**Geostationary weather satellite with tilting shipping fixture**

**Who and why**
- We sell weather data and run our own spacecraft. Our own crews build, ship, test and repair them.
- We need one satellite a year, with the fixture that carries it to the launch site.

**Instruments**
- Earth imager: 280 mm beam, whole disc in view (8.7° each way). Body vibration cut at least tenfold at 100 Hz.
- Lightning mapper, facing Earth.
- Solar telescope and irradiance sensor, on the Sun all day and all year (±23.5°).
- Two magnetic sensors, at least 5.5 m and 7.5 m from the body.

**Power and heat**
- 4 kW at 70 V in every season and through a 72-minute eclipse.
- Shed 4 kW with electronics seats at 40 °C or less.

**Launch**
- Dry mass at most 3,500 kg; launch mass at most 6,000 kg, including at least 2,000 kg of propellant.
- 1,194 mm clamp-band interface, 15° lip.
- Stowed inside a 4.6 m circle.
- 6 g along and 2 g across.

**On the ground**
- Ships unfuelled and lying down, at most 5 m wide.
- The fixture turns it 90°, from lying to standing.
- ISO 1161 corners for lifting; moves over a cleanroom floor without a crane.

**Cost**
- At most $150 million a craft, without instruments and launch.
- At most $1 million of that for tooling that serves only this craft.

---

**What sizes the craft**

Three cases set the structure. At 6,000 kg and 6 g the launcher pushes with 6,000 × 9.81 × 6 = 353 kN. At 2 g across, with the centre of mass about 2.2 m above the separation plane, it bends the foot with 259 kN m. On the ground, 3,500 kg lies 2.5 m out from the fixture's pivots, which asks 86 kN m to lift.

The tooling limit rules out carbon lay-up tools, forging dies and wound propellant tanks for one craft a year. I use 7075 skins on bought honeycomb, welded aluminium tube, spun cones and plain titanium tanks. The mass limit has room for that.

**One wing of five panels**

With the wing turning about one axis, the Sun stands 23.5° off square at solstice. Strings of 1 kW a panel then give 0.92 kW. Four panels make 3.7 kW, which is short; five make 4.6 kW. Each is 1,400 × 3,900 mm, and they stack at 46 mm pitch on one side of the body. Two wings would balance sunlight pressure better, but they need a second drive and put a warm wing in view of the imager's cold side. I choose one wing and let the reaction wheels take the imbalance, with the jets to unload them.

The solar instruments ride on the wing's frame. The wing already follows the Sun through the day, so they need only one more axis, ±23.5°. A separate two-axis mount on the body would repeat the daily drive. The elevation motor offers 0.75 × 160 × 0.7 = 84 N m and the reducer allows 67. In weightlessness the load is inertia and cable drag.

Two motors can turn the wing, one of them a spare. Through 200/34 and 49:1, at 30% efficiency, one gives 0.5 × 288 × 0.3 = 43 N m. The drag of bearings and slip ring is still to be measured. Power crosses a slip ring rated 80 A; 4 kW at 70 V is 57 A.

Two 6 kWh batteries cover the eclipse: 4 kW for 1.2 h is 4.8 kWh, or 40% of their charge.

**Getting 353 kN past the honeycomb**

A cone bolted straight to the base panel would meet the edges of the central panels at only four places of about 45 × 27 mm. That is 353,000 / 4,860 = 73 MPa, which crushes honeycomb. Instead, four 8 mm webs are welded into the cone, and their tongues pass through slots in the base and lie against the four central panels. The bonded area is 8 × 350 × 293 mm = 0.82 m², so the axial load shears it at 0.43 MPa. Forty-eight M8 screws back up the bond. Alone they would see 7.4 kN each, and about 16 kN with the bending. That is some 250 MPa of bearing pressure in 5052 sheet, so the bond has to work.

The launch ring is milled from 7075 plate and held to the spun cone by 48 M12 bolts. Bending pulls the worst with 4 × 259 / (48 × 1.08) = 20 kN. The bolts stand 44 mm inside the cone's wall, so prying adds to that. One forging would avoid the offset, but the tooling limit excludes it.

**Tanks**

One fuel tank fills the central core, and two oxidiser tanks stand beside it. They hold 1.61 and 0.52 m³, or about 2,250 kg at 95% full. At 17 bar the fuel tank's highest membrane stress is in its 45° cone: 1.7 × 411 / (6 × 0.707) = 165 MPa, against 275 MPa yield for grade 2 titanium. The 3 mm oxidiser barrels see 153 MPa. Domes are spun, barrels rolled, and everything is welded. The price is mass: the fuel shell alone is about 215 kg.

**A quiet place for the imager**

Six reaction wheels run at up to 6,000 rpm, which is 100 Hz. Isolating only the wheels would leave the wing and dish drives shaking the imager, so the whole Earth platform stands on six spring struts. Along the craft they give 6 × 550 × 0.49 = 1,620 N/mm under about 490 kg, or 9 Hz. At 100 Hz the dampers stiffen each strut to about 2,300 N/mm, and the platform acts like one at 19 Hz. Rods clamp the platform for launch, because the struts alone could not carry it.

Two flat mirrors fold the view into the telescope, so the heavy telescope stays still.

**Heat, radio and the boom**

Two opposite body panels, 2.44 × 3.02 m each, are painted white and carry 74 electronics boxes. Eleven heat pipes in each spread the heat. At 40 °C they radiate 14.7 m² × 490 W/m² = 7.2 kW, and sunlight on one of them at solstice takes back about 1 kW while the paint is new.

Horns and a fixed dish sit on a hinged side panel; a steered dish folds against the other side. The magnetic sensors leave a 400 mm canister on coiled glass-fibre lattices. Hinged tubes of that length would need several joints and latches.

**Turning it upright**

The ring that holds the craft turns on two trunnions. At 160 bar the two lift cylinders push 126 kN each on a 320 mm lever, 80 kN m when the craft lies flat. That falls short of 86, so a three-stage ram joins them. It gives a third of its first stage's force, 121 kN on 690 mm, or 84 kN m. Together they reach 164 kN m lying and about 120 standing. Upright, the craft stands just past dead centre. The cylinders are double-acting and can pull it back, and two hand-pumped pushers can start it without the power pack, which isn't in the model yet.

The pallet is a welded steel frame on four air pads. At 5,700 kg, evenly shared, each 400 mm cushion needs about 1.1 bar. With the craft upright, the two by the posts carry some 2,250 kg each, or about 1.8 bar, as the posts, ram and ring stand there too.

**How the shop makes it**

At one a year I keep to processes that need only programs and simple formers. Brackets and covers are laser-cut and bent at generous radii. Cones, dishes and horns are spun, so they stay round and of one wall. Housings are turned so that bearing seats share an axis. Frames are sawn tube, mitred where they meet at an angle. Engines, valves, bearings, reducers, batteries, release units and most instruments are bought complete.

**Cables, assembly and service**

Looms run down each column of boxes and along the first row. Cables cross hinges on the hinge axis, so that they twist and do not stretch, and slack loops cross the isolators.

The fuel tank goes on the base first and the core panels close round it. Oxidiser and helium tanks follow. Valves, lines and engine are welded while the aft face is open; then the cone goes on. Deck, side panels and equipped radiator panels close the body. The Earth platform, wing and antennas come last. Two 460 × 900 mm hatches in each side panel give access to the plugs. The hinge springs suit weightlessness, so on the ground each wing is tried with its hinges upright.

**Check against the brief**

- Dry mass, 3,500 kg: met by 370 kg on my sum of pieces, about 3,130 kg, still to be weighed. That is 273 kg over the budget of 2,857 kg, which must be redrawn.
- Launch mass, 6,000 kg: met, about 5,400 kg on the heavier sum.
- Propellant, 2,000 kg: met, about 2,250 kg.
- Clamp band: met, 1,194 mm with a 15° lip.
- 4.6 m circle: met, 4.15 m across the outermost corner, a sun sensor on the top panel.
- 6 g and 2 g: to be tested. The bonded tongues and the cone's offset bolts are the weak spots. The bond's stress with bending, and the bolts' pull with prying, must be worked out first.
- 4 kW at 70 V: met with new cells, 4.6 kW at solstice; how long they keep above 4 kW is still to be worked out. Eclipse: met.
- Heat: to be tested. With new paint the two panels shed about 6 kW at 40 °C, but the seats run warmer than the panels. That rise and the loss from aged paint need a sum before the panels are released.
- Vibration at 100 Hz: to be tested. Along the craft (100/19)² − 1 promises a cut of about 27 times; sideways and rocking aren't worked out yet.
- Whole disc: missed by a sliver. At the polar edge the beam drifts 518 × 0.153 = 79 mm between the mirrors' faces, and 1,148 × 0.153 = 176 mm by the hood's port. Half its width, slightly aslant, adds 145 mm on the mirror under the port and 143 at the port. So it reaches 224 mm on a mirror that ends at 220, and 319 mm in a port that ends at 320. Before release, the mirror must grow until it clears the whole beam, and its motor, now 10 mm from the edge, must move back to suit. The model still has the smaller mirror, with the motor in its old place. The port's 1 mm is still to be checked against building errors.
- Lightning mapper facing Earth: met.
- Solar instruments, ±23.5°: met; the stops lie beyond, at 26°.
- Magnetic sensors: met, 6.2 and 8.4 m from the body.
- Shipping width, 5 m: met, 4.23 m over the air pads and 4.56 m with the air duct that overhangs one side.
- 90° turn: the torque suffices at both ends; the ring, its welds and the trunnions are to be tested.
- ISO corners: fitted; the pallet's strength when lifted by them is to be tested. Moving without a crane: on four air pads, whose rating has yet to be shown to cover 1.8 bar.
- $150 million, and $1 million of tooling: not costed, so both stay open until parts, hours and tools are priced. Aluminium structure, plain tanks and the bolted ring serve both.

design.py (build123d, millimetres) builds the pieces and their assembly, and ends with product, the parts list, where each made piece names the folder of its shop programs. Its other words: bodies: what moves as one, the first standing still; joins: how the copies of a body hold; joints: a tree, each at 0 in the pose drawn; stops: copies that meet at the end of a range; loops: pins that close a linkage; couples: gears, screws, belts and cables; springs: their two ends; cables: drawn only; order: each copy with the way it comes from, and how far; show: about six seconds of the product at work; yearly: how many are made in a year; spec: the ratings, loads, sizes and flows of such a product; drives: what moves each axis. Part 1 of 7:

FILE: design.py
"""Geostationary weather satellite, stowed and unfuelled, on the tilting fixture of its shipping pallet."""

import random
from collections import defaultdict
from math import acos, atan2, ceil, cos, degrees, hypot, pi, radians, sin, sqrt, tan

from build123d import *


# ---- Pose. Craft frame: origin on the fixture ring's face, y toward the Earth deck, z toward the wing
RING_HEIGHT, TILT, UPRIGHT = 1645, 9, 90

BUS_X, BUS_Z, AFT, DECK = 1220, 910, 880, 3900
HONEYCOMB, BUS_SKIN, WING_SKIN = 25, 1, 0.5
BUS_T, WING_T = HONEYCOMB + 2 * BUS_SKIN, HONEYCOMB + 2 * WING_SKIN
BUS_MID, IN_X, IN_Z, IN_L = (AFT + DECK) / 2, BUS_X - BUS_T, BUS_Z - BUS_T, DECK - AFT - 2 * BUS_T
CORE = 500  # half the clear width of the core
CLEAT, CLEAT_T, LONG_CLEAT, SHORT_CLEAT = 40, 6, 2860, 1660
LONG_CLEAT_SCREWS, SHORT_CLEAT_SCREWS = (-1150, -390, 390, 1150), (-470, 470)
END_CLEAT, END_CLEAT_SCREWS, FOOT_CLEAT_SCREWS = 940, (-440, -220, 0, 220, 440), (-790, -660, -420, 420, 660, 790)
HATCH, HATCH_LAP, HATCH_T, HATCH_Y = (460, 900, 60), 40, 2, (1950, 2940)  # two in each side panel
PANEL_PIPE, PANEL_PIPES_Y = (2300, 12), (1040, 1200, 1420, 1590, 1840, 1940, 2190, 2590, 2670, 2980, 3080)  # under the rows of boxes in both radiator panels
CLEARANCE = {3: 3.4, 4: 4.5, 5: 5.5, 6: 6.6, 8: 9, 12: 13.5, 16: 17.5}
PITCH = {3: 0.5, 4: 0.7, 5: 0.8, 6: 1, 8: 1.25, 12: 1.75, 16: 2}

# Spun pieces: the inside profile (r, z), the wall and the corner radius
TRANSITION = [(450, 0), (578, 0), (578, 110), (751, 563), (810, 563)], 12, 24  # here the milled ring is bolted on
TRANSITION_SCREW_R, LAUNCH_BOLT_R, LAUNCH_BOLTS, LAUNCH_BORE_R, LIP_ROOT = 790, 550, 24, 520, 3
CONE_BOLT_R, CONE_BOLTS, CONE_WASHER = 540, 48, (13, 24, 2.5)  # M12 of class 10.9 on ISO 7089 washers
LAUNCH_D, LIP_D, LIP_T, LIP_ANGLE, LAUNCH_RING_H, SWITCH_R = 1194, 1215, 3.5, 15, 30, 485  # 1194 clamp band interface
# Four webs in the cone reach through the base into the core: launch loads, 6 g along and 2 g across, pass the honeycomb by
THRUST_T, THRUST_HALF, THRUST_Y, NOTCH = 8, 485, 450, ((100, 780), (25, 550))
TONGUE, TONGUE_TOP, TONGUE_SCREWS = (100, 450), 1200, [(u, y) for u in (-410, -310, 310, 410) for y in (990, 1080, 1170)]
UMBILICAL_FOOT, UMBILICAL_SCREWS = (210, 5), (8, 30)  # width and thickness; degrees round the cone and mm along it
UMBILICAL, UMBILICAL_Y, SPLICE, SPLICE_Z = (130, 110, 810), 500, (150, 64, 2), 850

# ---- Fittings of the aft face
APRON_X, APRON_W, APRON_Y, APRON_TOP, APRON_LIP, APRON_T = 660, 600, 600, -650, 44, 3
FILL_VALVE_X, FILL_VALVE_H = range(385, 626, 40), 70
HOOK_TAPE, HOOK_TAPE_Z, HOOK_TAPE_X, APRON_TAPE_X = (80, 18, 2), 848, (-855, -630, -400, -125, 260, 410, 565, 695), (410, 520, 630, 790)
TIE_MOUNTS = (-675, 790), (-380, 790), (235, 800), (505, 790), (745, 815)
TEST_BOX, TEST_BOX_AT = (120, 124, 80), (1100, 544)
ENGINE_COVER, ENGINE_COVER_Y = ([(6, 0), (163, 0), (163, 100), (200, 100)], 2, 6), 20
COVER_ARM_R, COVER_ARM_W, COVER_ARM_T, COVER_ARM_ANGLES = (174, 215, 435, 495), 50, 5, (30, 150, 270)
LOOM_GUARD_AT, LOOM_GUARD_R, LOOM_GUARD_H, LOOM_GUARD_LEG, LOOM_GUARD_T = (815, 305), 125, 280, 50, 3

# ---- Propulsion
FUEL_T, OX_T, TANK_BAR, HELIUM_BAR = 6, 3, 17, 310
FUEL_R, FUEL_BARREL, FUEL_Y = 470, 1760, 1500
OX_R, OX_BARREL, OX_Y, BAY_X = 270, 750, 1400, 860
HELIUM_R, HELIUM_L, HELIUM_Y = 200, 700, 2640
FUEL_DOME = [(20, 0), (130, 0), (FUEL_R, FUEL_R - 130), (FUEL_R, FUEL_R)], FUEL_T, 200  # a 45 degree cone between two knuckles
OX_DOME = [(20, 0), (OX_R, 0), (OX_R, OX_R)], OX_T, OX_R - 32
VANE_W, VANE_T, TRAP_R, TRAP_H = 70, 1, 100, 120
FUEL_SKIRT, OX_SKIRT, COLLAR = (462, 3), (240, 2), (200, 3, 92)  # inside radius, wall and height
TANK_RING_T, TANK_RING_R, TANK_RING_FLAT, TANK_RING_SCREWS = 20, 445, 260, range(-210, 211, 70)
FLANGE_T, OX_FOOT, COLLAR_FLANGE = 8, (235, 258, 272), (195, 216, 230)  # inside, screw and outside radius
BOSS_H, BOSS_NECK, SOCKET, SOCKET_D = 40, 30, 15, 9.6
LINE_D, LINE_WALL, HELIUM_WALL, LINE_BEND = 9.53, 0.9, 1.8, 35  # 3/8 inch titanium tube; the thick one bursts at four times the helium's pressure
VALVE_X, VALVE_IN, VALVE_LEG, VALVE_H, VALVE_SCREW = 640, 40, 60, 120, 55  # on legs, so that a weld head reaches both stubs
ENGINE_PORT_X, ENGINE_VALVE, LINE_TURN_Y = 110, (30, 70), 595
REGULATOR_L, BRANCH_D = 80, 6.35
SADDLE_T, SADDLE_FOOT, SADDLE_RIM, SADDLE_H, LINER_T = 4, 50, 32, BAY_X - CORE - BUS_T, 6
OX_SADDLE_SCREWS = range(-280, 281, 80)
TRUSS_T, TRUSS_H, TRUSS_W, TRUSS_FOOT_R = 4, 240, 130, 330
STEADY_T, STEADY_W, STEADY_H, STEADY_SCREWS, BRACKET_T = 4, 500, 50, range(-200, 201, 100), 6
NOZZLE_R, NOZZLE_L = 160, 570
THRUSTER_X, THRUSTER_Z, THRUSTER_FEET = 900, 520, [(0, -30), (0, 30)]
POD_X, POD_TOP_Z, POD_LOW_Z, POD_W, POD_H, POD_L, POD_PLATE, POD_WALL = 1070, 730, -750, 150, 160, 220, 6, 4
POD_THRUSTER_X, POD_PORT = 35, 24
GUARD_H, GUARD_T, GUARD_WINDOW, GUARD_PITCH = 160, 1.5, 24, 38
JET_SPOTS = (1900, 862), (2950, 862), (1420, -700), (2350, -700)
ARCJET_Y, ARCJET_Z, CONDITIONER_X, CONDITIONER_Y = 2915, -830, 730, 3400

# ---- Bent covers: width, length, height and sheet
BATTERY_COVER, BATTERY_Y, BATTERY_Z = (645, 620, 570, 2), 1210, 135
ARCJET_COVER, ARCJET_COVER_Z = (430, 330, 180, 2), -945
CABINET, CABINET_Y, CABINET_Z = (860, 290, 300, 6), 1075, -40
DRIVE_COVER = 180, 240, 50, 1.5
IMAGER_HOOD = 1150, 1400, 1050, 2
COVER_FOOT = 34
FRAME_SCREWS, COVER_FRAME_H, COVER_FRAME_W, COVER_FRAME_T = (218, 180), 310, 30, 5  # two stiffening frames inside the battery cover
HANDLE, HANDLE_D = [(-60, 0, 0), (-60, 0, 50), (60, 0, 50), (60, 0, 0)], 12
SHELF_X, SHELF_L, SHELF_W, SHELF_H = 1245, 740, 720, 38

# ---- Boxes: width, length, height, grams
BOXES = {
    "Power unit": (250, 300, 200, 16000), "Computer": (220, 280, 180, 11000), "Interface unit": (200, 260, 150, 7500),
    "Amplifier": (160, 300, 110, 6000), "Receiver": (180, 220, 130, 5000), "Instrument electronics": (240, 300, 190, 14000),
    "Battery": (280, 500, 420, 80000), "Inertial unit": (200, 260, 140, 7000), "Particle sensor": (170, 190, 110, 9000),
    "Arcjet conditioner": (220, 260, 110, 8000),
}
BOX_COLUMNS, BOX_Y, BOX_PITCH, BOX_FOOT = (-1010, -730, -330, 330, 730, 1010), 1130, 380, 5
BOX_ROWS = "Power unit", "Interface unit", "Receiver", "Amplifier", "Computer", "Instrument electronics"
BOARD_L, BOARD_W, BOARD_T, BOARD_HOLE_X, BOARD_HOLE_Y, STANDOFF_H = 100, 50, 1.6, 45, 20, 8
PLUG_Y, PLUG_H, HEAT_PAD = 19, 10, (82, 28)  # the supply socket lies at -y, the motor and sensor sockets at +y
GROMMETS = {"Small grommet": (8, 5, 1.5, 1.8, 2), "Large grommet": (12, 8, 5, 2, 0.6)}  # hole, bore, sheet, flange, rear lip

# ---- Reaction wheel
WHEEL_Z, WHEEL_LEAN, WEDGE_HALF, WEDGE_LOW, WEDGE_W = 470, 30, 135, 45, 300
WHEEL_BASE_R, WHEEL_BASE_T, WHEEL_MOUNT, WHEEL_BOARD_X = 190, 5, 122, 80
BUFFER_D, BUFFER_H, BUFFER_STUD = 25, 20, 8
FLYWHEEL_R, FLYWHEEL_RIM, FLYWHEEL_Z, FLYWHEEL_WEB, FLYWHEEL_BORE = 130, 15, 102, 10, 16
WHEEL_BEARING, LOW_BEARING_Z, TOP_BEARING_Z, WAVE_H = (12, 28, 8), 13, 54, 2  # 6001
RETAINER, RETAINER_SCREW_R, RETAINER_NIP = (23, 1.5, 24), 19.5, 0.1  # radius, thickness and bore; the top bearing stands proud of its seat by the nip
WHEEL_STATOR_Z, WHEEL_DOME_Z, WHEEL_TOP, WHEEL_HUB_D, WHEEL_LEAD_X = 72, 76, 145, 84, 118
WHEEL_DOME = [(32.1, 0), (48, 0), (132, 14), (132, WHEEL_DOME_Z - WHEEL_BASE_T)], 1.5, 6
WHEEL_COVER = [(12, 0), (48, 0), (140, 15), (140, WHEEL_TOP - WHEEL_BASE_T), (166, WHEEL_TOP - WHEEL_BASE_T)], 2, 5
WHEEL_MOTOR = 50, 35, 26, 8  # stator outside and inside, rotor bore, stack

# ---- Wing drive, from the outer face of its panel
DRIVE_X, WING_Y = -70, 2450  # under the stowed wing's centre of mass
MAIN_BEARING, DRIVE_DEPTH, DRIVE_FLANGE_T, DRIVE_BODY_R = (100, 125, 13), 90, 20, 100
TABLE_Z, TABLE_T, TABLE_X, TABLE_W, TABLE_BORE, TABLE_SINK = 4, 12, (-110, 205), 250, 24, (11, 6.5)
MODULE, WHEEL_TEETH, PINION_TEETH, BACKLASH, PLANET_RATIO = 1, 200, 34, 0.1, 49
WHEEL_BORE, PINION_BORE = 45, 10
QUILL_D, QUILL_KEYWAY = 25, (4, 14.6)  # width, and depth from the axis
GEAR_CENTRES = MODULE * (WHEEL_TEETH + PINION_TEETH) / 2
PLANET_TOP, PLANET_LOW, GEAR_Z, GEAR_W, CASE_FLOOR = -96, -150, -170, 10, -180
CASE_D, CASE_BORE, CASE_T, CASE_RIM, MOTOR_PILOT, SLIP_RING_PILOT = 292, 276, 6, -33, 22, 44

# ---- Gimbal actuator, from the seat of its size 25 strain wave reducer
GIMBAL_H, GIMBAL_T, GIMBAL_W, GIMBAL_FOOT, GIMBAL_SCREW = 100, 6, 150, 70, 48
REDUCER_FLANGE_R, REDUCER_BODY_R, REDUCER_SCREW_R, OUTPUT_R, OUTPUT_SCREW_R, OUTPUT_Z = 57.5, 45, 51, 38, 27, 21
GIMBAL_RATIO, GIMBAL_STATOR_Z, RESOLVER_Z, HOUSING_END = 160, -55, -76, -86
GIMBAL_MOTOR, CAP_T, LEAD_R = (70, 51, 40, 10), 1.5, 29
ENCODER, ENCODER_Y = (128, 92, 3), -68
STOP_D, STOP_L, STOP_R, FIXED_STOPS, SUN_STOPS, DISH_STOPS = 16, 19, 73, (-39, 39), (0,), (-117, 117)  # degrees from each bracket's foot
TRAILER_BEARING = 20, 42, 12  # 6004

# ---- Hinges
LUG_H, LUG_W, LUG_R, LUG_FOOT, LUG_L, LUG_BORE, LUG_SCREWS = 40, 24, 22, 10, 85, 16, (-48, -72)
PANEL_GAP, PANEL_SPLIT, HINGE_Y, HINGE_PLAY = 20, 12, 1100, 0.2
SMALL_LUG_W, SMALL_LUG_R, SMALL_LUG_FOOT, SMALL_LUG_L, SMALL_LUG_BORE, SMALL_LUG_SCREWS = 14, 9, 6, 62, 8, (-30, -52)
SPRING_WIRE, SPRING_R, SPRING_TURNS, SPRING_PITCH, SPRING_LEG, SPRING_FREE, ARBOR_L = 3, 8.5, 30.5, 3.2, 50, 320, 103
HINGE_CLIP, CLIP_FLOAT, CLIP_LAND = (6, 12, 0.7, 5.2), 1, 2  # DIN 6799 clip: groove, outside, thickness and mouth; the float lets neighbouring panels grow apart
CLIP_Z = -SMALL_LUG_W - HINGE_PLAY - CLIP_FLOAT - HINGE_CLIP[2]
CLIP_GROOVE = HINGE_CLIP[0], CLIP_Z, CLIP_Z + HINGE_CLIP[2] + 0.05
DAMPER_L, LUG_KEYWAY = 50, (5, 10.3)  # DIN 6885 key 5 x 5
LATCH_Y, LATCH_L, PULLER_L, LEAF_L, LEAF_T = 500, 60, 45, 40, 9

PANEL_W, PANEL_L, STACK_X, PANELS = 1400, 3900, -780, 5
YOKE_H, FRAME_H, TUBE_T, BEAM_W, RIB_W = 60, 40, 6, 100, 60
ROOT_Z = BUS_Z + TABLE_Z + TABLE_T + LUG_H
YOKE_Z, ROOT_X, ROOT_HINGE_Y = ROOT_Z + LUG_H, DRIVE_X + 115, 85
FRAME_Z = YOKE_Z + YOKE_H + 2 * LUG_H
STACK_Z, PANEL_PITCH = FRAME_Z + FRAME_H, WING_T + PANEL_GAP
FRAME_X, FRAME_IN_X, FRAME_L, FRAME_HINGE_Y, RIB_Y = 1230, -60, 2840, 800, (-1390, -890, 890, 1390)
ROOT_W, ROOT_L, YOKE_SPREAD, YOKE_START, YOKE_BEAM_L = 140, 260, 38, 80, 1900
HOLD_DOWNS = (-1100, 1010), (-1100, 2400), (-1100, 3700), (-340, 1010), (-490, 2400), (-340, 3700)
FRAME_LOCKS = (240, 0), (520, 0), (930, 0), (900, 1), (900, 2), (240, 2)  # x, and the rib
SUN_LOCK, YOKE_LOCK, YOKE_TAB_L, YOKE_REST_X, REST_D = (935, 2330), (1080, 2630), 90, 1180, 40
RELEASE_SEAT, ROD_START, CONE_T = FRAME_H, 14, 3
RELEASES = {"Release": (234, 270, 246), "Short release": (72, 100, 80)}  # depth of the unit, length and stroke of its rod
CONE_H = {"Hold-down cone": FRAME_Z - BUS_Z, "Frame cone": FRAME_Z - RELEASE_SEAT - BUS_Z, "Low cone": YOKE_Z + YOKE_H - FRAME_H - RELEASE_SEAT - BUS_Z}
CONE_TOP_R = {"Hold-down cone": 72, "Frame cone": 72, "Low cone": 45}
CONES = {name: ([(25.1, 0), (CONE_TOP_R[name], 0), (90, h - CONE_T), (120, h - CONE_T)], CONE_T, 6) for name, h in CONE_H.items()}
STRUT_W, STRUT_T, STRUT_SCREW_R, STRUT_KNEE, STRUT_FOOT = 36, 6, 56, 85, 40
STRUTS = {"Stack strut": ("Hold-down cone", 200), "Frame strut": ("Frame cone", 150)}  # the cone that it props, and its run
RELEASE_SCREW_R, RELEASE_PLATE_R = 32.5, 65
SPACER_D, SPACER_BORE, ROD_HOLE = 50, 12, 14
CELL_W, CELL_L, CELL_T = 1260, 3780, 0.5
SUN_X, SUN_W, SUN_L, SUN_RANGE = 535, 960, 1620, 23.5
SUN_SENSORS_X, SUN_BOXES_X, SUN_SENSORS_Y = SUN_X + 50, SUN_X - 280, (WING_Y - 230, WING_Y + 480)  # balanced about the axis

ANTENNA_Y, ANTENNA_HINGE_Y, ANTENNA_Z, ANTENNA_HINGE_Z = 1340, 3380, (-620, 590), 400
DISH_R, DISH_FOCUS, DISH_FLAT_R, DISH_HOLE_R, DISH_T = 500, 320, 82, 15, 2  # a paraboloid, flat under its feed
FIXED_DISH, ANTENNA_ROD = (1885, -38), (1450, -490)
HORNS = (2950, 240), (2870, -360)
HORN = [(15, 0), (62, 0), (225, 540)], 1.5, 6
BIG_SHROUD = [(195, 0), (245, 0), (280, 572)], 1, 6
SMALL_SHROUD = [(160, 0), (210, 0), (240, 572)], 1, 6
SPAR_D, SPAR_L, THIN_WALL, RADOME_T, RIM_BAND_W = 60, 1900, 2, 1, 40
GIMBAL_Y, DISH_ARM, ARM_W, ARM_H, DISH_LOCK_Y = 3300, 700, 160, 40, 2530
MAST_X, MAST_Z, MAST_D, MAST_L, PLATE_T = 1140, 830, 110, 1976, 10
MAST_CAP = 136, 2, 200
NAV_X, NAV_Z, NAV_REACH, NAV_LEAN, NAV_R = 1135, 650, 616, 30, 198
OUTRIGGER_Z = 60  # two struts from the deck
NAV_CAP = [(85, 0), (NAV_R + 0.2, 0), (NAV_R + 0.2, 70)], 2, 10
NAV_L, NAV_CAP_Z, NAV_TUBE = 560, 35, (190, 2, 570)
STAY_D, STAY_BEND, STAY_ROOTS = 40, 120, ((3230, 850), (3530, 530))

# ---- Earth platform
PLATFORM_X, PLATFORM_W, PLATFORM_L, PLATFORM_CORE, PLATFORM_TRAVEL = -100, 2100, 1600, 75, 6
PLATFORM_T, PLATFORM_GAP = PLATFORM_CORE + 2 * BUS_SKIN, CONE_H["Low cone"] + RELEASE_SEAT + 2 * PANEL_GAP
LOCKS, LOCK_PORT = [(x, z) for x in (-700, 420) for z in (-730, 730)], 56
LOCK_POSTS, LOCK_D, LOCK_FOOT_R, LOCK_FOOT_T = [(x, z) for x in (-1000, 840) for z in (-730, 730)], 24, 50, 10
BIPOD_R, STRUT_RUN, STRUT_TOP, STRUT_HEAD = 520, 130, 70, 16
IMAGER_X, BEAM_H, MIRROR_SPACING, MIRROR = -400, 420, 560, (480, 440, 30)
TELESCOPE, TELESCOPE_Y, HEAT_PIPE_H, HEAT_PIPE_L = (780, 340, 680), 300, (130, 380, 630), 1300
PEDESTAL, PEDESTAL_FOOT = (160, 120, 6, BEAM_H + 80), (190, 200)
SCAN_MOTOR_H, MIRROR_FACE, MIRROR_POCKET, MIRROR_SEAT = 190, 8, (90, 90, 20), (20, 40)
MIRROR_POCKETS = [(x, y) for x in (-150, -50, 50, 150) for y in (-50, 50)] + [(x, y) for x in (-65, 65) for y in (-148, 148)]
TRACKERS, TRACKER_Z, TRACKER_LEAN = ((-150, 125), (40, 90), (230, 55)), -705, 75  # x and turn; they look past the radiator, clear of Sun, Earth, mast and wing
MAPPER_X, MAPPER_Z, MAPPER_H = 620, -330, 1050
BAFFLE = [(110, 0), (165, 0), (235, 450)], 1.5, 6
IMAGER_BAFFLE = [(320, 0), (345, 0), (410, 450)], 1.5, 6
BAFFLE_RING = 24, 5  # width and thickness
BEAM_SHIFT = round(MIRROR[2] / sqrt(2))  # the mirrors' faces lie half their thickness off their axes

# ---- Magnetometer boom
BOOM_Y, BOOM_Z, CANISTER_R, CANISTER_L, CANISTER_T = 1900, -680, 150, 400, 1.5
BOOM_REACH, BOOM_MID, COIL_R, INNER_COIL, OUTER_COIL = 8100, 6000, 135, 170, 130
COIL_T, COIL_HEAD, BOOM_PLAY = 5, 8, 4
BOOM_POST_D, BOOM_SPIGOT, BOOM_POSTS = 16, 10, {"Inner": [(35, 60), (-70, 0), (35, -60)], "Outer": [(0, 70), (-45, 0), (0, -70)]}

FILM, HEM, TAPE_W, TAPE_T = 0.5, 8, 25, 0.5
TAPED_HEMS = {"Stack wrap": 18, "Corner wrap": 18}  # turned out flat on the panels' edges
SUN_BAG_X, SUN_BAG_Y, SKIRT_LAP = 1300, (950, 4070), 14
SUN_BAG_LIFT, SUN_BAG_SWING, SUN_BAG_PIVOT = 900, 90, (-210, 240)
# Nets: rows of points (x, y, height over the plane of the hem)
SUN_BAG = [[(x, SUN_BAG_Y[0], 25) for x in (0, 150, 380, 700, 1000, 1200, SUN_BAG_X)],
           [(0, 1050, 25), (110, 1010, 140), (380, 1030, 120), (700, 1020, 100), (1020, 1040, 130), (1250, 1010, 85), (SUN_BAG_X, 1080, 25)],
           [(0, 1300, 25), (190, 1130, 215), (400, 1230, 255), (720, 1250, 255), (1020, 1300, 275), (1200, 1320, 275), (SUN_BAG_X, 1400, 25)],
           [(0, 1600, 25), (200, 1560, 290), (300, 1440, 385), (660, 1560, 405), (980, 1700, 420), (1180, 1800, 250), (SUN_BAG_X, 1850, 25)],
           [(0, 2700, 25), (190, 2700, 270), (330, 2700, 350), (620, 2750, 385), (820, 2800, 420), (1150, 2750, 250), (SUN_BAG_X, 2750, 25)],
           [(0, 3500, 25), (180, 3480, 200), (350, 3450, 280), (650, 3480, 310), (1000, 3500, 335), (1170, 3520, 170), (SUN_BAG_X, 3500, 25)],
           [(0, 3920, 25), (150, 3920, 90), (380, 3920, 110), (700, 3920, 120), (1100, 3930, 135), (1250, 4030, 120), (SUN_BAG_X, 3960, 25)],
           [(x, SUN_BAG_Y[1], 25) for x in (0, 150, 380, 700, 1000, 1200, SUN_BAG_X)]]
BAG_SEAM = (1230, 455), (1480, 450), (1660, 440), (1725, 300), (1740, 100), (1745, -280), (1735, -490), (1690, -545), (1600, -600), (1230, -620)  # x and z, where the corner bag's halves meet
AFT_BAG = [[(x, z, 20) for x, z in ((830, -590), (850, -615), (885, -620), (920, -622), (955, -623), (1000, -625), BAG_SEAM[9], BAG_SEAM[8], (1650, -570), BAG_SEAM[7])],
           [(830, -560, 20), (820, -580, 100), (830, -600, 150), (860, -615, 180), (905, -625, 195), (970, -635, 190), (1180, -630, 170), (1440, -610, 150), (1620, -570, 130), (1712, -518, 20)],
           [(830, -500, 20), (800, -500, 130), (770, -500, 220), (735, -490, 275), (760, -490, 325), (890, -500, 290), (1100, -520, 255), (1400, -490, 215), (1630, -460, 200), (*BAG_SEAM[6], 20)],
           [(830, -250, 20), (790, -250, 130), (740, -260, 260), (675, -270, 325), (690, -270, 385), (900, -250, 290), (1130, -280, 280), (1420, -250, 205), (1650, -250, 225), (*BAG_SEAM[5], 20)],
           [(830, 50, 20), (790, 60, 130), (745, 80, 260), (700, 90, 320), (720, 80, 375), (930, 10, 305), (1200, -10, 205), (1440, 30, 260), (1655, 50, 255), (*BAG_SEAM[4], 20)],
           [(830, 170, 20), (848, 170, 120), (844, 165, 220), (846, 160, 270), (880, 165, 290), (970, 170, 265), (1200, 190, 220), (1420, 200, 235), (1665, 230, 245), (*BAG_SEAM[3], 20)],
           [(830, 380, 20), (850, 400, 120), (850, 425, 190), (860, 450, 225), (910, 452, 238), (980, 455, 240), (1220, 475, 250), (1400, 515, 255), (1670, 495, 235), (1692, 370, 20)],
           [(x, z, 20) for x, z in ((830, 430), (850, 455), (885, 455), (920, 455), (955, 455), (1000, 455), BAG_SEAM[0], BAG_SEAM[1], (1600, 444), BAG_SEAM[2])]]
SIDE_BAG = [[(y, z * narrow, (x - BUS_X) * low) for x, z in BAG_SEAM] for y, narrow, low in ((AFT + 1, 1, 1), (1170, 0.99, 0.94), (1310, 0.98, 0.76))]
DISH_SHROUD = [[(1345, z, h) for z, h in ((520, 100), (485, 170), (330, 230), (0, 245), (-380, 260), (-575, 280), (-605, 200))],
               [(1440, 520, 170), (1475, 485, 240), (1545, 325, 365), (1540, 0, 370), (1530, -390, 365), (1500, -570, 290), (1480, -605, 220)],
               [(2330, 520, 265), (2320, 480, 290), (2270, 225, 345), (2260, 0, 350), (2250, -335, 345), (2360, -570, 290), (2380, -605, 230)],
               [(2440, z, h) for z, h in ((520, 200), (485, 220), (250, 230), (0, 230), (-350, 230), (-570, 230), (-605, 180))]]
SLEEVE = (0, 3), (260, 22), (500, 6), (530, 3)  # round both horns: height and slack
# Quilts: stations (x, lower edge, upper edge, depth)
STACK_WRAP = (-1460, 1175, 1318, 0), (-1435, 1165, 1322, 55), (-1300, 1140, 1322, 75), (-1080, 1175, 1322, 45), (-600, 1160, 1322, 70), (-135, 1165, 1322, 65), (-100, 1175, 1318, 0)
CORNER_WRAP = (520, 1165, 1322, 0), (560, 1155, 1330, 70), (720, 1180, 1345, 95), (870, 1165, 1325, 55), (910, 1175, 1310, 0)
FRONT_SKIRT = [(x, z, STACK_Z + SKIRT_LAP, depth) for x, z, depth in ((120, 1160, 0), (230, 1135, 25), (370, 1160, 15), (560, 1135, 30), (790, 1150, 20), (1020, 1100, 35), (1160, 1060, 30), (1220, 945, 45), (SUN_BAG_X, 925, 0))]
SIDE_SKIRT = [(y, z, STACK_Z + SKIRT_LAP, depth) for y, z, depth in ((SUN_BAG_Y[0], 925, 0), (1020, 890, 35), (1240, 985, 25), (1820, 1045, 15), (2280, 1005, 30), (2830, 1010, 15), (3620, 935, 35), (3920, 1010, 20), (SUN_BAG_Y[1], 1040, 0))]
SIDE_BLANKET = ((950, 605, 905, 0), (1010, 605, 905, 70), (1400, 605, 905, 55), (1700, 605, 905, 75), (1760, 605, 810, 60), (2040, 605, 810, 60), (2100, 605, 905, 75), (2430, 605, 905, 55), (2750, 605, 905, 75),
                (2810, 605, 790, 55), (3300, 605, 790, 55), (3360, 605, 905, 50), (3840, 605, 905, 50), (3900, 605, 905, 0))  # notched for the jets and the upper stay
APRON_DEPTH, APRON_EDGES = 35, (APRON_TOP - 10, 10 - BUS_Z)

# ---- Fixture and pallet, from the floor
RING_R, RING_BORE_R, RING_PLATE, RING_DEPTH, RING_WALL, RING_CUT_X, RING_CUT_Z = 750, 360, 20, 110, 6, 400, 425
RING_BOLT_R, RING_BOLT_ANGLES = 682, (22, 33.5, 48.5, 154, 165)
RING_TIES = (258, 533), (370, 363), (258, 363), (157, 364), (295, 277), (375, 157), (295, -277)
BROW_ANGLE, BROW_W = 104, 40
CHEEK_X, TRUNNION_D, TRUNNION_FLANGE, TRUNNION_SCREW_R = (400, 520), 50, 110, 43
CHEEK_FRONT, CHEEK_NOSE, CHEEK_RIB_L, CHEEK_RIB_Z = -80, (-100, 200), 90, (350, -200)
CHEEK_BLOCKS = (-40, 175), (-20, 250)  # y and z; the outer one swings over its post
ADAPTER_R, ADAPTER_WEB_R, ADAPTER_T = 732, 586, 8  # a closed box ring; its inner wall stands under the launch ring's
RING_SPACER = 36, 9
BAND_W, BAND_T, BAND_Y, BLOCK_ANGLES = 30, 3, 222, (55, 118, -55, -118)
POST_X, POST_W, POST_D, POST_Y, POST_TOP, STEEL_T = 615, 130, 220, -60, 1735, 8  # the ring's back swings over the posts' tops
BEARING_BLOCK, BEARING_BLOCK_Y, BEARING_SCREWS = (140, 180, 25), -15, ((-66, 70), (-66, 35), (-66, -70))
BUSH_D, BUSH_FLANGE, HEAVY_PLATE = 60, 80, 25
TRUNNION_PLAY, TRUNNION_SHORT = 1.5, 5  # between each bush and its welded post, and between each trunnion's tip and the ring
BRACE_D, BRACE_LEAN, BRACE_FOOT_Y, BRACE_RIBS, BRACE_RIB_H = 160, 30, -570, (545, 615, 735), 30
TIE_W, TIE_Z, VALVE_PLATE_SHIFT = 100, 1275, (-50, -124)
PLINTH_L, PLINTH_Y, PLINTH_TOP = 1520, (-810, 200), 730
WEB_X = 120, POST_X - 75, POST_X + 75 - STEEL_T  # under the ram, and over the keels' walls
PAD_W, PAD_H, CUSHION_H, CHANNEL_H, CHANNEL_W, CHANNEL_T, DECK_T = 420, 200, 60, 300, 100, 5, 2
PALLET_X, PALLET_Y, PALLET_L, KEEL_W = 2000, -900, 6000, 150
CORNER_W, CASTING = 180, (178, 162, 118)  # ISO 1161 corner fitting
END_L, SIDE_L = 2 * (PALLET_X + CHANNEL_W - CORNER_W), PALLET_L + 2 * (CHANNEL_W - CORNER_W)
DECK_PLATES, SIDE_BAYS, END_RIB_X, END_RING_X, SIDE_RING_Y = 4, 8, (800, 1350, 1500), 1630, (1000, 1800)
DECK_PITCH = (PALLET_L + 2 * CHANNEL_W) / DECK_PLATES
TOW_LUG_X, CONTROL_W, CONTROL_X, CONTROL_Z = (310, 430), 310, 72, (42, -58)
SILL_BEAM, SILL_BEAM_X, SILL_END, SILL_PIN = (120, 220, 5, 850), 1170, (170, 240), (90, 50, 60)  # the pin's diameter, length and height over the beam's middle
LID_LUG_X, LID_LUG_Y = 1350, -940
DUCT, DUCT_RUNS, DUCT_BEND, DUCTS_AT = (260, 120, 40), (330, 730, 1330), 500, ((1300, -1130, 0), (-1110, -870, 90))  # x and y of the raised end, and the turn

# ---- Hydraulics. Each cylinder: its pivot (x, y, z from the floor) and its eye (y, z on the ring)
RAM_PIVOT, RAM_EYE, RAM_ENDS, RAM_BOSS_X = (0, -400, 955), (-60, -690), (-170, 280), 125
RAM_TUBES = (200, 170), (150, 130), (110, 90)  # outside and bore of the barrel and of its two sleeves
LIFT_PIVOT, LIFT_EYE, LIFT_TUBE, LIFT_BLOCK = (470, -740, 785), (-60, -420), (115, 100), (125, 130, 72)  # the block's place, length and height
ROD_D, EYE_R, PIN_D, LUG_EYE_R, LUG_PLAY, GLAND_L, TUBE_FLOOR, SEAL_PLAY = 56, 40, 40, 48, 1, 45, 10, 0.05
PIN_FLANGE, PIN_SCREW_R, RAM_PIN_FLANGE, RAM_PIN_SCREW_R = (76, 8), 30, (100, 12), 38
RAM_SEAT, PUSH_PAD = (390, 270), 105
PUSHER_FOOT, PUSHER_LEAN, PUSHER_L, PUSHER_TUBE, PUSHER_ENDS, PUSHER_ROD, PUSHER_STROKE = (-530, 1100), 25, 500, (72, 48), (70, 270), 28, 120
PUSHER_PORTS, PUSHER_LOCK = (250, 95), 23
PUMP_PIVOT, PUMP_BASE_H, LEVER_L, LEVER_T, LEVER_SWING = (25, 130), 105, 520, 20, 35
GAUGES_Y = -740

# ---- Rails of the film tent. The right frame and the left rail are propped up, the others lie on the deck
RAIL, RAIL_FOOT, RAIL_SEAT_T, RAIL_SCREWS = (80, 50, 3), (110, 160), 12, ((-42, -55), (42, 55))
ARM_AT, ARM_SPAN, ARM_SLOPE, RAIL_NOSE, RAIL_TAIL, PROP_AT, PROP_LEAN = (1000, -1070, 975), 580, 9, 720, 790, 720, 28
REAR_RAIL_FROM, LEG_AT, LEG_LEAN = 1640, 1690, -25  # along the slope, from the arm
LEFT_RAIL_AT, LEFT_SLOPE, LEFT_PROP_AT, LEFT_TAB_AT = (-1850, -1750, 750), 3, 1200, 2030
SIDE_RAIL_X, SIDE_RAIL_Y = 1980, (-500, 5000)

X, Y, Z = Vector(1, 0, 0), Vector(0, 1, 0), Vector(0, 0, 1)
UP = Align.CENTER, Align.CENTER, Align.MIN
DOWN = Align.CENTER, Align.CENTER, Align.MAX
FLIP = Rot(180, 0, 0)
CRAFT = Location((0, 0, RING_HEIGHT), (TILT, 0, 0))
SIDES = 1, -1


# ======================================================================== Layout
# Each copy is placed once. Its body, joins, screws and step of assembly are noted with it,
# and every screw leaves its holes in the pieces that it passes.
COPIES, WHERE, BODY, HOLES, JOINS = defaultdict(list), {}, {}, defaultdict(dict), []
PANELS_SIZE, WINDOWS, PIPES, STEP = {}, defaultdict(list), {}, {}


def floor(origin, z=Z, x=None):
    return Plane(origin, x_dir=x or (Y if abs(z.X) > 0.99 else X), z_dir=z).location


def craft(origin, z=Z, x=None):
    return CRAFT * floor(origin, z, x)


def side(s, y, z, out=0):
    """On the east (1) or west (-1) face: local x runs along the craft, local y toward the wing."""
    return craft((s * (BUS_X + out), y, z), s * X, s * Y)


def point(at, *xyz):
    return [round(v, 3) for v in (at * Pos(*xyz or (0, 0, 0))).position]


def heading(at, way=Z):
    return [round(v, 6) for v in (at * Pos(way)).position - at.position]


def circle(r, count, start=0):
    return [(r * cos(a), r * sin(a)) for a in (radians(start + 360 * k / count) for k in range(count))]


def corners(a, b):
    return [(a, b), (-a, b), (-a, -b), (a, -b)]


def kind(copy):
    return copy.rpartition("-")[0]


def paired(first, second):
    """Each copy of the first list with its share of the second."""
    count = max(len(first), len(second))
    return [(first[k * len(first) // count], second[k * len(second) // count]) for k in range(count)]


def place(name, places, body="bus"):
    names = []
    for at in places if isinstance(places, list) else [places]:
        COPIES[name].append(at)
        names.append(f"{name}-{len(COPIES[name])}")
        WHERE[names[-1]], BODY[names[-1]] = at, body
    return names


def put(steps, names, way=Z, travel=100):
    """One step for each direction; way is in each copy's own coordinates."""
    ways = defaultdict(list)
    for name in names:
        ways[tuple(heading(WHERE[name], way))].append(name)
    steps += [{"put": copies, "from": list(way), "travel": travel} for way, copies in ways.items()]
    STEP.update({name: (steps, steps[-1]) for name in names})
    return names


def join(first, second, how):
    JOINS.extend([a, b, how] for a, b in paired(first, second))


def fit(steps, name, places, body="bus", way=Z, travel=100, **joins):
    names = put(steps, place(name, places, body), way, travel)
    for how, others in joins.items():
        join(names, others, how)
    return names


def unit(steps, parts, at, way=Z, travel=100):
    """The parts of one bought unit, {name: body}, put in as one."""
    names = [place(name, at, body)[0] for name, body in parts.items()]
    steps.append({"put": names, "from": heading(at, way), "travel": travel})
    return [[name] for name in names]


def bring(steps, name, group, at, way=Z, travel=300):
    steps += [{"group": name, "steps": group}, {"put": ["@" + name], "from": heading(at, way), "travel": travel}]


def hole(copy, at, d, depth, tapped=False):
    """Notes a hole that starts at a place in the assembly and runs along that place's -z."""
    local = WHERE[copy].inverse() * at
    key = tuple(round(v, 1) + 0 for v in point(local) + heading(local))
    if d >= HOLES[kind(copy)].get(key, (0, 0))[1]:
        HOLES[kind(copy)][key] = local, d, depth, tapped


def fasten(steps, held, spots, face, into, size=(6, 20), through=(), grip=0):
    """Screws at spots on a face of each held copy; face is a height, or a place in that copy. The thread begins grip under the head.
    Inserts are self-locking; in plain metal the screws go in with locking compound."""
    (d, length), screws = size, []
    face = face if isinstance(face, Location) else Pos(0, 0, face)
    for k, (copy, base) in enumerate(paired(held, into or held)):
        for spot in spots:
            at = WHERE[copy] * face * Pos(*spot)
            screws += place(f"Screw M{d}x{length}", at, BODY[copy])
            for passed in [copy, *(others[k * len(others) // len(held)] for others in through)]:
                hole(passed, at, CLEARANCE[d], length)
            if into:
                hole(base, at * Pos(0, 0, -grip), d, length - grip + 3.5 * PITCH[d], True)
    return put(steps, screws, travel=length + 2)


def fasten_at(steps, held, at, spots, into, size=(6, 20), through=(), grip=0):
    """The same, on a face that is given as a place in the assembly."""
    return fasten(steps, held, spots, WHERE[held[0]].inverse() * at, into, size, through, grip)


def mount(steps, name, places, spots, face, into, body="bus", size=(6, 20), travel=100):
    names = fit(steps, name, places, body, travel=travel)
    fasten(steps, names, spots, face, into, size)
    return names


def grommet(name, copy, at):
    """Lines a cable's hole in a sheet and is staked with silicone, straight after that sheet is fitted; at lies on its outer face."""
    (steps, last), added = STEP[copy], []
    hole(copy, at * Pos(0, 0, 1), GROMMETS[name][0], GROMMETS[name][2] + 2)
    fit(added, name, at, BODY[copy], travel=10, glue=[copy])
    steps.insert(steps.index(last) + 1, *added)


def sandwich(steps, name, at, width, length, body="bus", core=HONEYCOMB, skin=BUS_SKIN, pipes=()):
    """Two skins bonded to a honeycomb core, with a potted insert or bush at every screw and heat pipes in its slots. Gives the core, the lower and the upper skin."""
    # The inserts are potted through the skins' holes once the panel is bonded; they are drawn as part of the bought core
    PANELS_SIZE[name], PIPES[name] = (width, length, core, skin), pipes
    lower = fit(steps, name + " skin", at, body)
    middle = fit(steps, name + " core", at * Pos(0, 0, skin), body, glue=lower)
    if pipes:
        fit(steps, "Panel heat pipe", [at * Pos(0, y, skin) for y in pipes], body, glue=lower)
    return middle, lower, fit(steps, name + " skin", at * Pos(0, 0, skin + core), body, glue=middle)


def port(panel, x, y, z, d):
    """A round opening in a panel, at a point of the craft."""
    local = (WHERE[panel[0]].inverse() * craft((x, y, z))).position
    hole(panel[0], WHERE[panel[0]] * Pos(local.X, local.Y, 0), d, 0)


def window(panel, x, y, z, size):
    """The same with corners; size is width, length and corner radius in the panel's own plane."""
    local = (WHERE[panel[0]].inverse() * craft((x, y, z))).position
    WINDOWS[kind(panel[0])].append(((round(local.X, 2), round(local.Y, 2)), size))


def cover(steps, name, at, size, into, spots, body="bus", screw=(6, 20), handles=(), through=(), frames=()):
    """A bent hood with two welded ends, screwed down by its feet."""
    (width, length, _, t), group = size, []
    hood = fit(group, name, at, body)
    ends = fit(group, name + " end", [at * Rot(0, 0, a) * floor((0, t - length / 2, 0), -Y) for a in (0, 180)], body, weld=hood)
    for spot, on_end in handles:
        fit(group, "Handle", at * spot, body, weld=ends[:1] if on_end else hood)
    for spot, on_end in frames:
        frame = fit(group, "Cover frame", at * spot * Pos(0, 0, -t) * FLIP, body, travel=20)
        spots_round = [(i * FRAME_SCREWS[0], j * FRAME_SCREWS[1]) for i in (-1, 0, 1) for j in (-1, 0, 1) if i or j]
        fasten_at(group, ends[:1] if on_end else hood, at * spot, spots_round, frame, (4, 8), grip=t)
    bring(steps, hood[0], group, at, travel=size[2] + 20)
    fasten(steps, hood, [(s * (width / 2 + 0.6 * COVER_FOOT), y) for s in SIDES for y in spots], t, into, screw, through)
    return hood


def box(steps, name, places, into, body="bus"):
    width, length = BOXES[name][:2]
    spots = corners(width / 2 - 30, length / 2 + 12)
    return mount(steps, name, places, spots if name == "Battery" else spots[::2], BOX_FOOT, into, body)


def board(steps, at, plate, thickness):
    """A driver board on four clinched standoffs and a pad that leads its heat into the plate; at lies on the plate's underside."""
    spots = corners(BOARD_HOLE_X, BOARD_HOLE_Y)
    for spot in spots:
        hole(plate[0], at * Pos(*spot, thickness), 4.2, thickness)
    standoffs = fit(steps, "Standoff", [at * Pos(*spot) for spot in spots], way=-Z, travel=20, press=plate)
    fit(steps, "Heat pad", at * Pos(0, 0, thickness), glue=plate)
    card = fit(steps, "Driver board", at * Pos(0, 0, STANDOFF_H))
    fasten(steps, card, spots, BOARD_T, None, (3, 8))
    return standoffs


ORDER, JOINTS, LOOPS, STOPS, COUPLES, SPRINGS, DRIVES, STROKES, SEATS, STANDS = [], [], [], [], [], [], [], {}, {}, {}


def joint(name, on, at, axis=Z, span=None, type="hinge", **more):
    JOINTS.append({"name": name, "type": type, "on": on, "moves": name, "at": point(at), "axis": heading(at, axis), **({"range": span} if span else {}), **more})


def stop(name, value, first, second):
    STOPS.append({"joint": name, "at": value, "between": [first[0], second[0]]})


def release(steps, name, at, size="Short release"):
    """The rod's collet tip grips its nut under preload until it is fired; drawn as a plain pin"""
    depth, _, STROKES[name] = RELEASES[size]
    case, rod = unit(steps, {size + " unit": "bus", size + " rod": name}, at, travel=depth + 10)
    joint(name, "bus", at, -Z, [0, STROKES[name]], "slide", holds_by=case + rod)
    SEATS[name] = case[0]
    return case


def hold_down(steps, name, cone, at, panel, size="Short release"):
    """A release unit on a cone; at lies on the panel that carries it."""
    height, group = CONE_H[cone], []
    stand = fit(group, cone, at * Pos(0, 0, height - CONE_T) * FLIP)
    case = release(group, name, at * Pos(0, 0, height), size)
    fasten(group, stand, circle(RELEASE_SCREW_R, 3), 0, case, (4, 10), grip=CONE_T)
    bring(steps, name, group, at)
    fasten(steps, stand, circle(108, 8), Pos(0, 0, height - 2 * CONE_T) * FLIP, panel)
    STANDS[name] = stand
    return case


def fired(*names):
    return {name: STROKES[name] for name in names}


joint("tilt", "stand", CRAFT, X, [-TILT, UPRIGHT - TILT], moves="bus")  # from lying in its container to standing upright

# ---- Core, tanks and feed lines
craft_steps = []
base_at = craft((0, AFT + BUS_T, 0), -Y)
base, base_inside, base_outside = sandwich(craft_steps, "Base", base_at, 2 * BUS_X, 2 * IN_Z)
CORE_SIDES = [CRAFT * Rot(0, a, 0) for a in (90, 270, 0, 180)]  # z points out through the two walls, then the two webs


def knuckle_height(dome, r):
    """Above the pole, where the outside of a dome's last knuckle has the radius r."""
    (*_, (r0, z0), (r1, z1), _), t, knuckle = dome
    return z1 + knuckle * tan(atan2(r1 - r0, z1 - z0) / 2) - sqrt((knuckle + t) ** 2 - (r - r1 + knuckle) ** 2)


def tank(group, name, x, y, r, length, t):
    """In weightlessness four vanes lead the liquid to a screened trap over the outlet; they go in before the top dome."""
    at = craft((x, y, 0), Y)
    low, high = at * Pos(0, 0, -r), at * Pos(0, 0, length + r) * FLIP
    domes = fit(group, name + " dome", low)
    fit(group, "Propellant trap", low, travel=r, weld=domes)
    barrel = fit(group, name + " barrel", at, weld=domes)
    fit(group, name + " vane", [low * Rot(0, 0, a) * floor((0, VANE_T / 2, 0), -Y) for a in (45, 135, 225, 315)], way=Y, travel=length + 2 * r, weld=barrel)
    domes += fit(group, name + " dome", high, way=-Z, travel=r + 20, weld=barrel)
    return domes, fit(group, "Tank boss", [pole * Pos(0, 0, -t) * FLIP for pole in (low, high)], weld=domes)


def saddles(steps, name, s, rows):
    """Plates with a soft liner, which takes up a tank's weld beads and lets it swell."""
    plates, liners = [], []
    for y, way in rows:
        at, group = craft((s * (CORE + BUS_T), y, 0), s * X, way * Y), []
        plates += fit(group, name + " saddle", at)
        liners += fit(group, name + " liner", at * floor((SADDLE_T, 0, SADDLE_H), X), travel=10, glue=plates[-1:])
        bring(steps, plates[-1], group, at, X, 600)
    return plates, liners


# The fuel tank stands on its ring, over the thrust webs; the steady holds its top sideways and lets it grow
group, SKIRT_Y = [], TONGUE_TOP + TANK_RING_T
FUEL_SKIRT_L = round(FUEL_Y - FUEL_R + knuckle_height(FUEL_DOME, FUEL_SKIRT[0]) - SKIRT_Y, 1)
COLLAR_Y = round(FUEL_Y + FUEL_BARREL + FUEL_R + FUEL_DOME[0][1][0] - COLLAR[0] + FUEL_T * sqrt(2), 1)
STEADY_Y = COLLAR_Y + COLLAR[2] + FLANGE_T
domes, fuel_bosses = tank(group, "Fuel", 0, FUEL_Y, FUEL_R, FUEL_BARREL, FUEL_T)
FUEL_OUT = FUEL_Y - FUEL_R - FUEL_T - BOSS_H + SOCKET
fuel_line = fit(group, "Fuel line", craft((0, FUEL_OUT, 0), -Y), weld=fuel_bosses[:1])
skirt = fit(group, "Tank skirt", craft((0, SKIRT_Y, 0), Y), way=-Z, travel=600, weld=domes[:1])
tank_ring = fit(group, "Tank ring", craft((0, TONGUE_TOP, 0), Y), way=-Z, travel=420, weld=skirt)
collar = fit(group, "Tank collar", craft((0, COLLAR_Y, 0), Y), travel=120, weld=domes[1:])
flange = fit(group, "Collar flange", craft((0, STEADY_Y - FLANGE_T, 0), Y), weld=collar)
steady = fit(group, "Tank steady", craft((0, STEADY_Y, 0), Y))
fasten(group, steady, circle(COLLAR_FLANGE[1], 12, 15), STEADY_T, flange, (6, 12))
bring(craft_steps, "fuel tank", group, CRAFT, Y, 800)

OX_OUT, OX_IN = OX_Y - OX_R - OX_T - BOSS_H + SOCKET, OX_Y + OX_BARREL + OX_R + OX_T + BOSS_H - SOCKET
OX_SKIRT_L = round(OX_Y - OX_R + knuckle_height(OX_DOME, OX_SKIRT[0]) - AFT - BUS_T - FLANGE_T, 1)
INLET_Y, OUTLET_Y, ENGINE_Y = AFT - VALVE_IN - SOCKET, AFT - VALVE_H + SOCKET, AFT - TRUSS_H
OX_LINE = [(0, 0, 0), (0, 0, 110), (VALVE_X - BAY_X, 0, 110), (VALVE_X - BAY_X, 0, OX_OUT - INLET_Y)]

ENGINE_LINE = [(0, 0, 0), (0, 0, OUTLET_Y - LINE_TURN_Y), (ENGINE_PORT_X - VALVE_X, 0, OUTLET_Y - LINE_TURN_Y), (ENGINE_PORT_X - VALVE_X, 0, OUTLET_Y - ENGINE_Y - ENGINE_VALVE[0] - SOCKET)]
STUB_L = (HELIUM_Y - 25 - OX_IN - REGULATOR_L + 3 * SOCKET) / 2


def cleats(group, name, frames, skin):
    return fit(group, name, frames, way=X, glue=skin)


def long_edges(group, s, x, inward, skin):
    """Angles along a panel's long edges; local x is the panel's normal, local y points away from the neighbour."""
    normal = inward * s * X
    return cleats(group, "Long cleat", [craft((s * x, BUS_MID, k * IN_Z), normal.cross(-k * Z), normal) for k in SIDES], skin)


def short_edge(group, s, x, inward, skin, k, name="Short cleat"):
    """The same at the deck (k = 1) or the base."""
    normal = inward * s * X
    return cleats(group, name, craft((s * x, BUS_MID + k * IN_L / 2, 0), normal.cross(-k * Y), normal), skin)


def cleat_screws(steps, panel, names, spots):
    """Through a closing panel into the tapped leg of each cleat."""
    for name in names:
        face = WHERE[panel[0]].inverse() * WHERE[name] * floor((0.6 * CLEAT, -BUS_T, 0), -Y)
        fasten(steps, panel, [(0, v) for v in spots], face, [name], (6, 35))


core_panels, core_skins, bay_skins, long_cleats, top_cleats, ox_lines = [], [], [], [], [], []
for s in SIDES:
    group = []
    wall_core, inside, outside = sandwich(group, "Core wall", craft((s * CORE, BUS_MID, 0), s * X, Y), IN_L, 2 * IN_Z)
    long_cleats += long_edges(group, s, CORE + BUS_T, 1, outside)
    foot = short_edge(group, s, CORE + BUS_T, 1, outside, -1, "Foot cleat")
    bring(craft_steps, wall_core[0], group, CRAFT, s * X, 800)
    cleat_screws(craft_steps, base, foot, FOOT_CLEAT_SCREWS)
    core_panels, core_skins, bay_skins = core_panels + wall_core, core_skins + inside, bay_skins + outside
for k in SIDES:
    group = []
    web_core, inside, outside = sandwich(group, "Core web", craft((0, BUS_MID, k * CORE), k * Z), 2 * CORE, IN_L)
    web_cleats = cleats(group, "Long cleat", [craft((s * CORE, BUS_MID, k * (CORE + BUS_T)), (k * Z).cross(-s * X), k * Z) for s in SIDES], outside)
    foot = cleats(group, "End cleat", craft((0, AFT + BUS_T, k * (CORE + BUS_T)), (k * Z).cross(Y), k * Z), outside)
    bring(craft_steps, outside[0], group, CRAFT, k * Z, 450)
    join(web_cleats, core_skins[:2], "glue")
    cleat_screws(craft_steps, base, foot, END_CLEAT_SCREWS)
    core_panels, core_skins = core_panels + web_core, core_skins + inside
for at, panel in zip(CORE_SIDES, core_panels):
    fasten_at(craft_steps, [panel], at * Pos(0, TONGUE_TOP + TANK_RING_T / 2, CORE + BUS_T), [(u, 0) for u in TANK_RING_SCREWS], tank_ring, (8, 45), grip=BUS_T)
    fasten_at(craft_steps, steady, at * Pos(0, STEADY_Y + 0.6 * STEADY_H, CORE - STEADY_T) * FLIP, [(u, 0) for u in STEADY_SCREWS], [panel])

# Each oxidiser tank stands on a skirt over the cone's flange, and its saddle holds it sideways
for s, panel, skin in zip(SIDES, core_panels, bay_skins):
    group, helium_steps, at = [], [], craft((s * BAY_X, AFT + BUS_T, 0), Y)
    plates, _ = saddles(craft_steps, "Oxidiser", s, [(OX_Y + OX_BARREL - 80, 1)])
    fasten(craft_steps, plates, [(0.6 * SADDLE_FOOT, v) for v in OX_SADDLE_SCREWS], SADDLE_T, [panel])
    domes, ox_bosses = tank(group, "Oxidiser", s * BAY_X, OX_Y, OX_R, OX_BARREL, OX_T)
    ox_lines += fit(group, "Oxidiser line", craft((s * BAY_X, OX_OUT, 0), -Y, s * X), weld=ox_bosses[:1])
    skirt = fit(group, "Oxidiser skirt", at * Pos(0, 0, FLANGE_T), way=-Z, travel=450, weld=domes[:1])
    foot = fit(group, "Oxidiser foot", at, way=-Z, weld=skirt)
    stub = fit(group, "Helium line", craft((s * BAY_X, OX_IN, 0), Y), weld=ox_bosses[1:])
    regulator = fit(group, "Regulator", craft((s * BAY_X, OX_IN + STUB_L - SOCKET, 0), Y), weld=stub)
    stub = fit(group, "Helium line", craft((s * BAY_X, OX_IN + STUB_L + REGULATOR_L - 2 * SOCKET, 0), Y), weld=regulator)
    helium = fit(helium_steps, "Helium tank", craft((s * BAY_X, HELIUM_Y, 0), Y))
    plates, liners = saddles(helium_steps, "Helium", s, [(HELIUM_Y + HELIUM_R + 40, -1), (HELIUM_Y + HELIUM_L - HELIUM_R - 40, 1)])
    join(liners, helium, "glue")
    bring(group, helium[0], helium_steps, CRAFT, Y, 100)
    join(helium, stub, "weld")
    bring(craft_steps, foot[0], group, CRAFT, Y, 3100)
    fasten(craft_steps, plates, [(0.6 * SADDLE_FOOT, k * (HELIUM_R + SADDLE_RIM / 2)) for k in SIDES], SADDLE_T, [panel])
    fasten_at(craft_steps, base, at * Pos(0, 0, -BUS_T) * FLIP, circle(OX_FOOT[1], 12, 15), foot, (6, 35), grip=BUS_T)
    top_cleats += short_edge(craft_steps, s, CORE + BUS_T, 1, [skin], 1)

# ---- Valves and main engine, welded while the aft face is open; then the transition
valves = mount(craft_steps, "Latch valve", [craft((x, AFT, 0), -Y) for x in (0, VALVE_X, -VALVE_X)], [(0, -VALVE_SCREW), (0, VALVE_SCREW)], VALVE_LEG + BOX_FOOT, base, size=(6, 90))
join(valves, fuel_line + ox_lines, "weld")
for x in (0, VALVE_X, -VALVE_X):
    port(base, x, AFT, 0, 20)
feed = fit(craft_steps, "Engine fuel line", craft((0, OUTLET_Y, 0), -Y), weld=valves[:1])
group = []
truss = fit(group, "Engine truss", craft((0, AFT, 0), -Y) * Rot(0, 0, 45))
engine = fit(group, "Main engine", craft((0, ENGINE_Y, 0), -Y))
fasten(group, truss, circle(50, 4, 45), Pos(0, 0, TRUSS_H - TRUSS_T) * FLIP, engine, (6, 10))
manifold = fit(group, "Engine valve", craft((0, ENGINE_Y, 0), -Y), way=-Z, weld=engine)
bring(craft_steps, "engine", group, CRAFT, -Y)
join(manifold, feed, "weld")
fasten(craft_steps, truss, circle(TRUSS_FOOT_R, 4), TRUSS_T, base)
lines = place("Engine line", [craft((s * VALVE_X, OUTLET_Y, 0), -Y, s * X) for s in SIDES])
craft_steps += [{"put": [line], "path": [heading(WHERE[line], 200 * Z), heading(WHERE[line], 1200 * X)]} for line in lines]
join(lines + lines, valves[1:] + 2 * manifold, "weld")

group = []
LAUNCH_Y = AFT - TRANSITION[0][-1][1]
transition = fit(group, "Transition", craft((0, LAUNCH_Y, 0), Y))
thrust_webs = fit(group, "Thrust web", [at * Pos(0, 0, CORE - THRUST_T) for at in CORE_SIDES], way=Y, travel=500, weld=transition)
# Their plungers rest on the adapter, and free thrusters and releases once the craft has left its launcher; drawn pressed
switches = mount(group, "Separation switch", [craft((0, LAUNCH_Y, 0), Y) * Rot(0, 0, a) * Pos(SWITCH_R, 0) for a in (45, 225)], [(0, -24), (0, 24)], BOX_FOOT, transition, size=(4, 10))
for switch in switches:
    hole(transition[0], WHERE[switch], 10, TRANSITION[1])
SEPARATION_Y = LAUNCH_Y - TRANSITION[1] - LAUNCH_RING_H
launch_ring = fit(group, "Launch ring", craft((0, SEPARATION_Y, 0), Y), way=-Z)
spots = circle(CONE_BOLT_R, CONE_BOLTS, 180 / CONE_BOLTS - 45)[:CONE_BOLTS // 4]
for turn in range(0, 360, 90):  # a quarter of the bolts goes down the middle and out under each web
    at = WHERE[transition[0]] * Rot(0, 0, turn)
    washers = place("Washer M12", [at * Pos(*spot) for spot in spots])
    bolts = fasten_at([], transition, at * Pos(0, 0, CONE_WASHER[2]), spots, launch_ring, (12, 40), grip=TRANSITION[1] + CONE_WASHER[2])
    group += [{"put": names, "path": [heading(at, leg) for leg in (90 * Z, -150 * X, 900 * Z)]} for names in (washers, bolts)]
adapter_steps, ADAPTER_Y, BAND_R = [], SEPARATION_Y - RING_PLATE, ADAPTER_R + ADAPTER_T
ADAPTER_L, adapter_at = ADAPTER_Y - RING_DEPTH - RING_PLATE, craft((0, ADAPTER_Y, 0), -Y)
adapter_face = fit(adapter_steps, "Adapter face", adapter_at * Pos(0, 0, -RING_PLATE))
adapter_web = fit(adapter_steps, "Adapter web", adapter_at, weld=adapter_face)
adapter = fit(adapter_steps, "Adapter", adapter_at, travel=200, weld=adapter_face)
adapter_flange = fit(adapter_steps, "Adapter flange", adapter_at * Pos(0, 0, ADAPTER_L - RING_PLATE), weld=adapter + adapter_web)
band = fit(adapter_steps, "Adapter band", craft((0, BAND_Y + BAND_W, 0), -Y), travel=200, weld=adapter)
fit(adapter_steps, "Band block", [CRAFT * Rot(0, a, 0) * Pos(0, BAND_Y + BAND_W / 2, BAND_R + BAND_T) for a in BLOCK_ANGLES], weld=band)
bring(group, "adapter", adapter_steps, CRAFT, -Y, 100)
# These bolts hold the craft on the ground; on the launcher a clamp band grips the launch ring's lip in their place
fasten(group, adapter_face, circle(LAUNCH_BOLT_R, LAUNCH_BOLTS, 180 / LAUNCH_BOLTS), RING_PLATE, launch_ring, (12, 45), grip=RING_PLATE)
bring(craft_steps, "transition", group, CRAFT, -Y, 900)
fasten(craft_steps, transition, circle(TRANSITION_SCREW_R, 16, 11.25), Pos(0, 0, AFT - LAUNCH_Y - TRANSITION[1]) * FLIP, base, (6, 25))
join(transition, base_outside, "glue")
join(thrust_webs, core_skins, "glue")
for at, panel, web in zip(CORE_SIDES, core_panels, thrust_webs):
    fasten_at(craft_steps, [panel], at * Pos(0, 0, CORE + BUS_T), TONGUE_SCREWS, [web], (8, 35), grip=BUS_T)
for a, b in corners(sum(TONGUE) / 2, CORE - THRUST_T / 2):
    length, width = TONGUE[1] - TONGUE[0] + 4, THRUST_T + 1
    window(base, a, AFT, b, (length, width, 2))
    window(base, b, AFT, a, (width, length, 2))
sills = {k: cleats(craft_steps, "End cleat", craft((0, AFT + BUS_T, k * IN_Z), Y.cross(-k * Z), Y), base_inside) for k in SIDES}
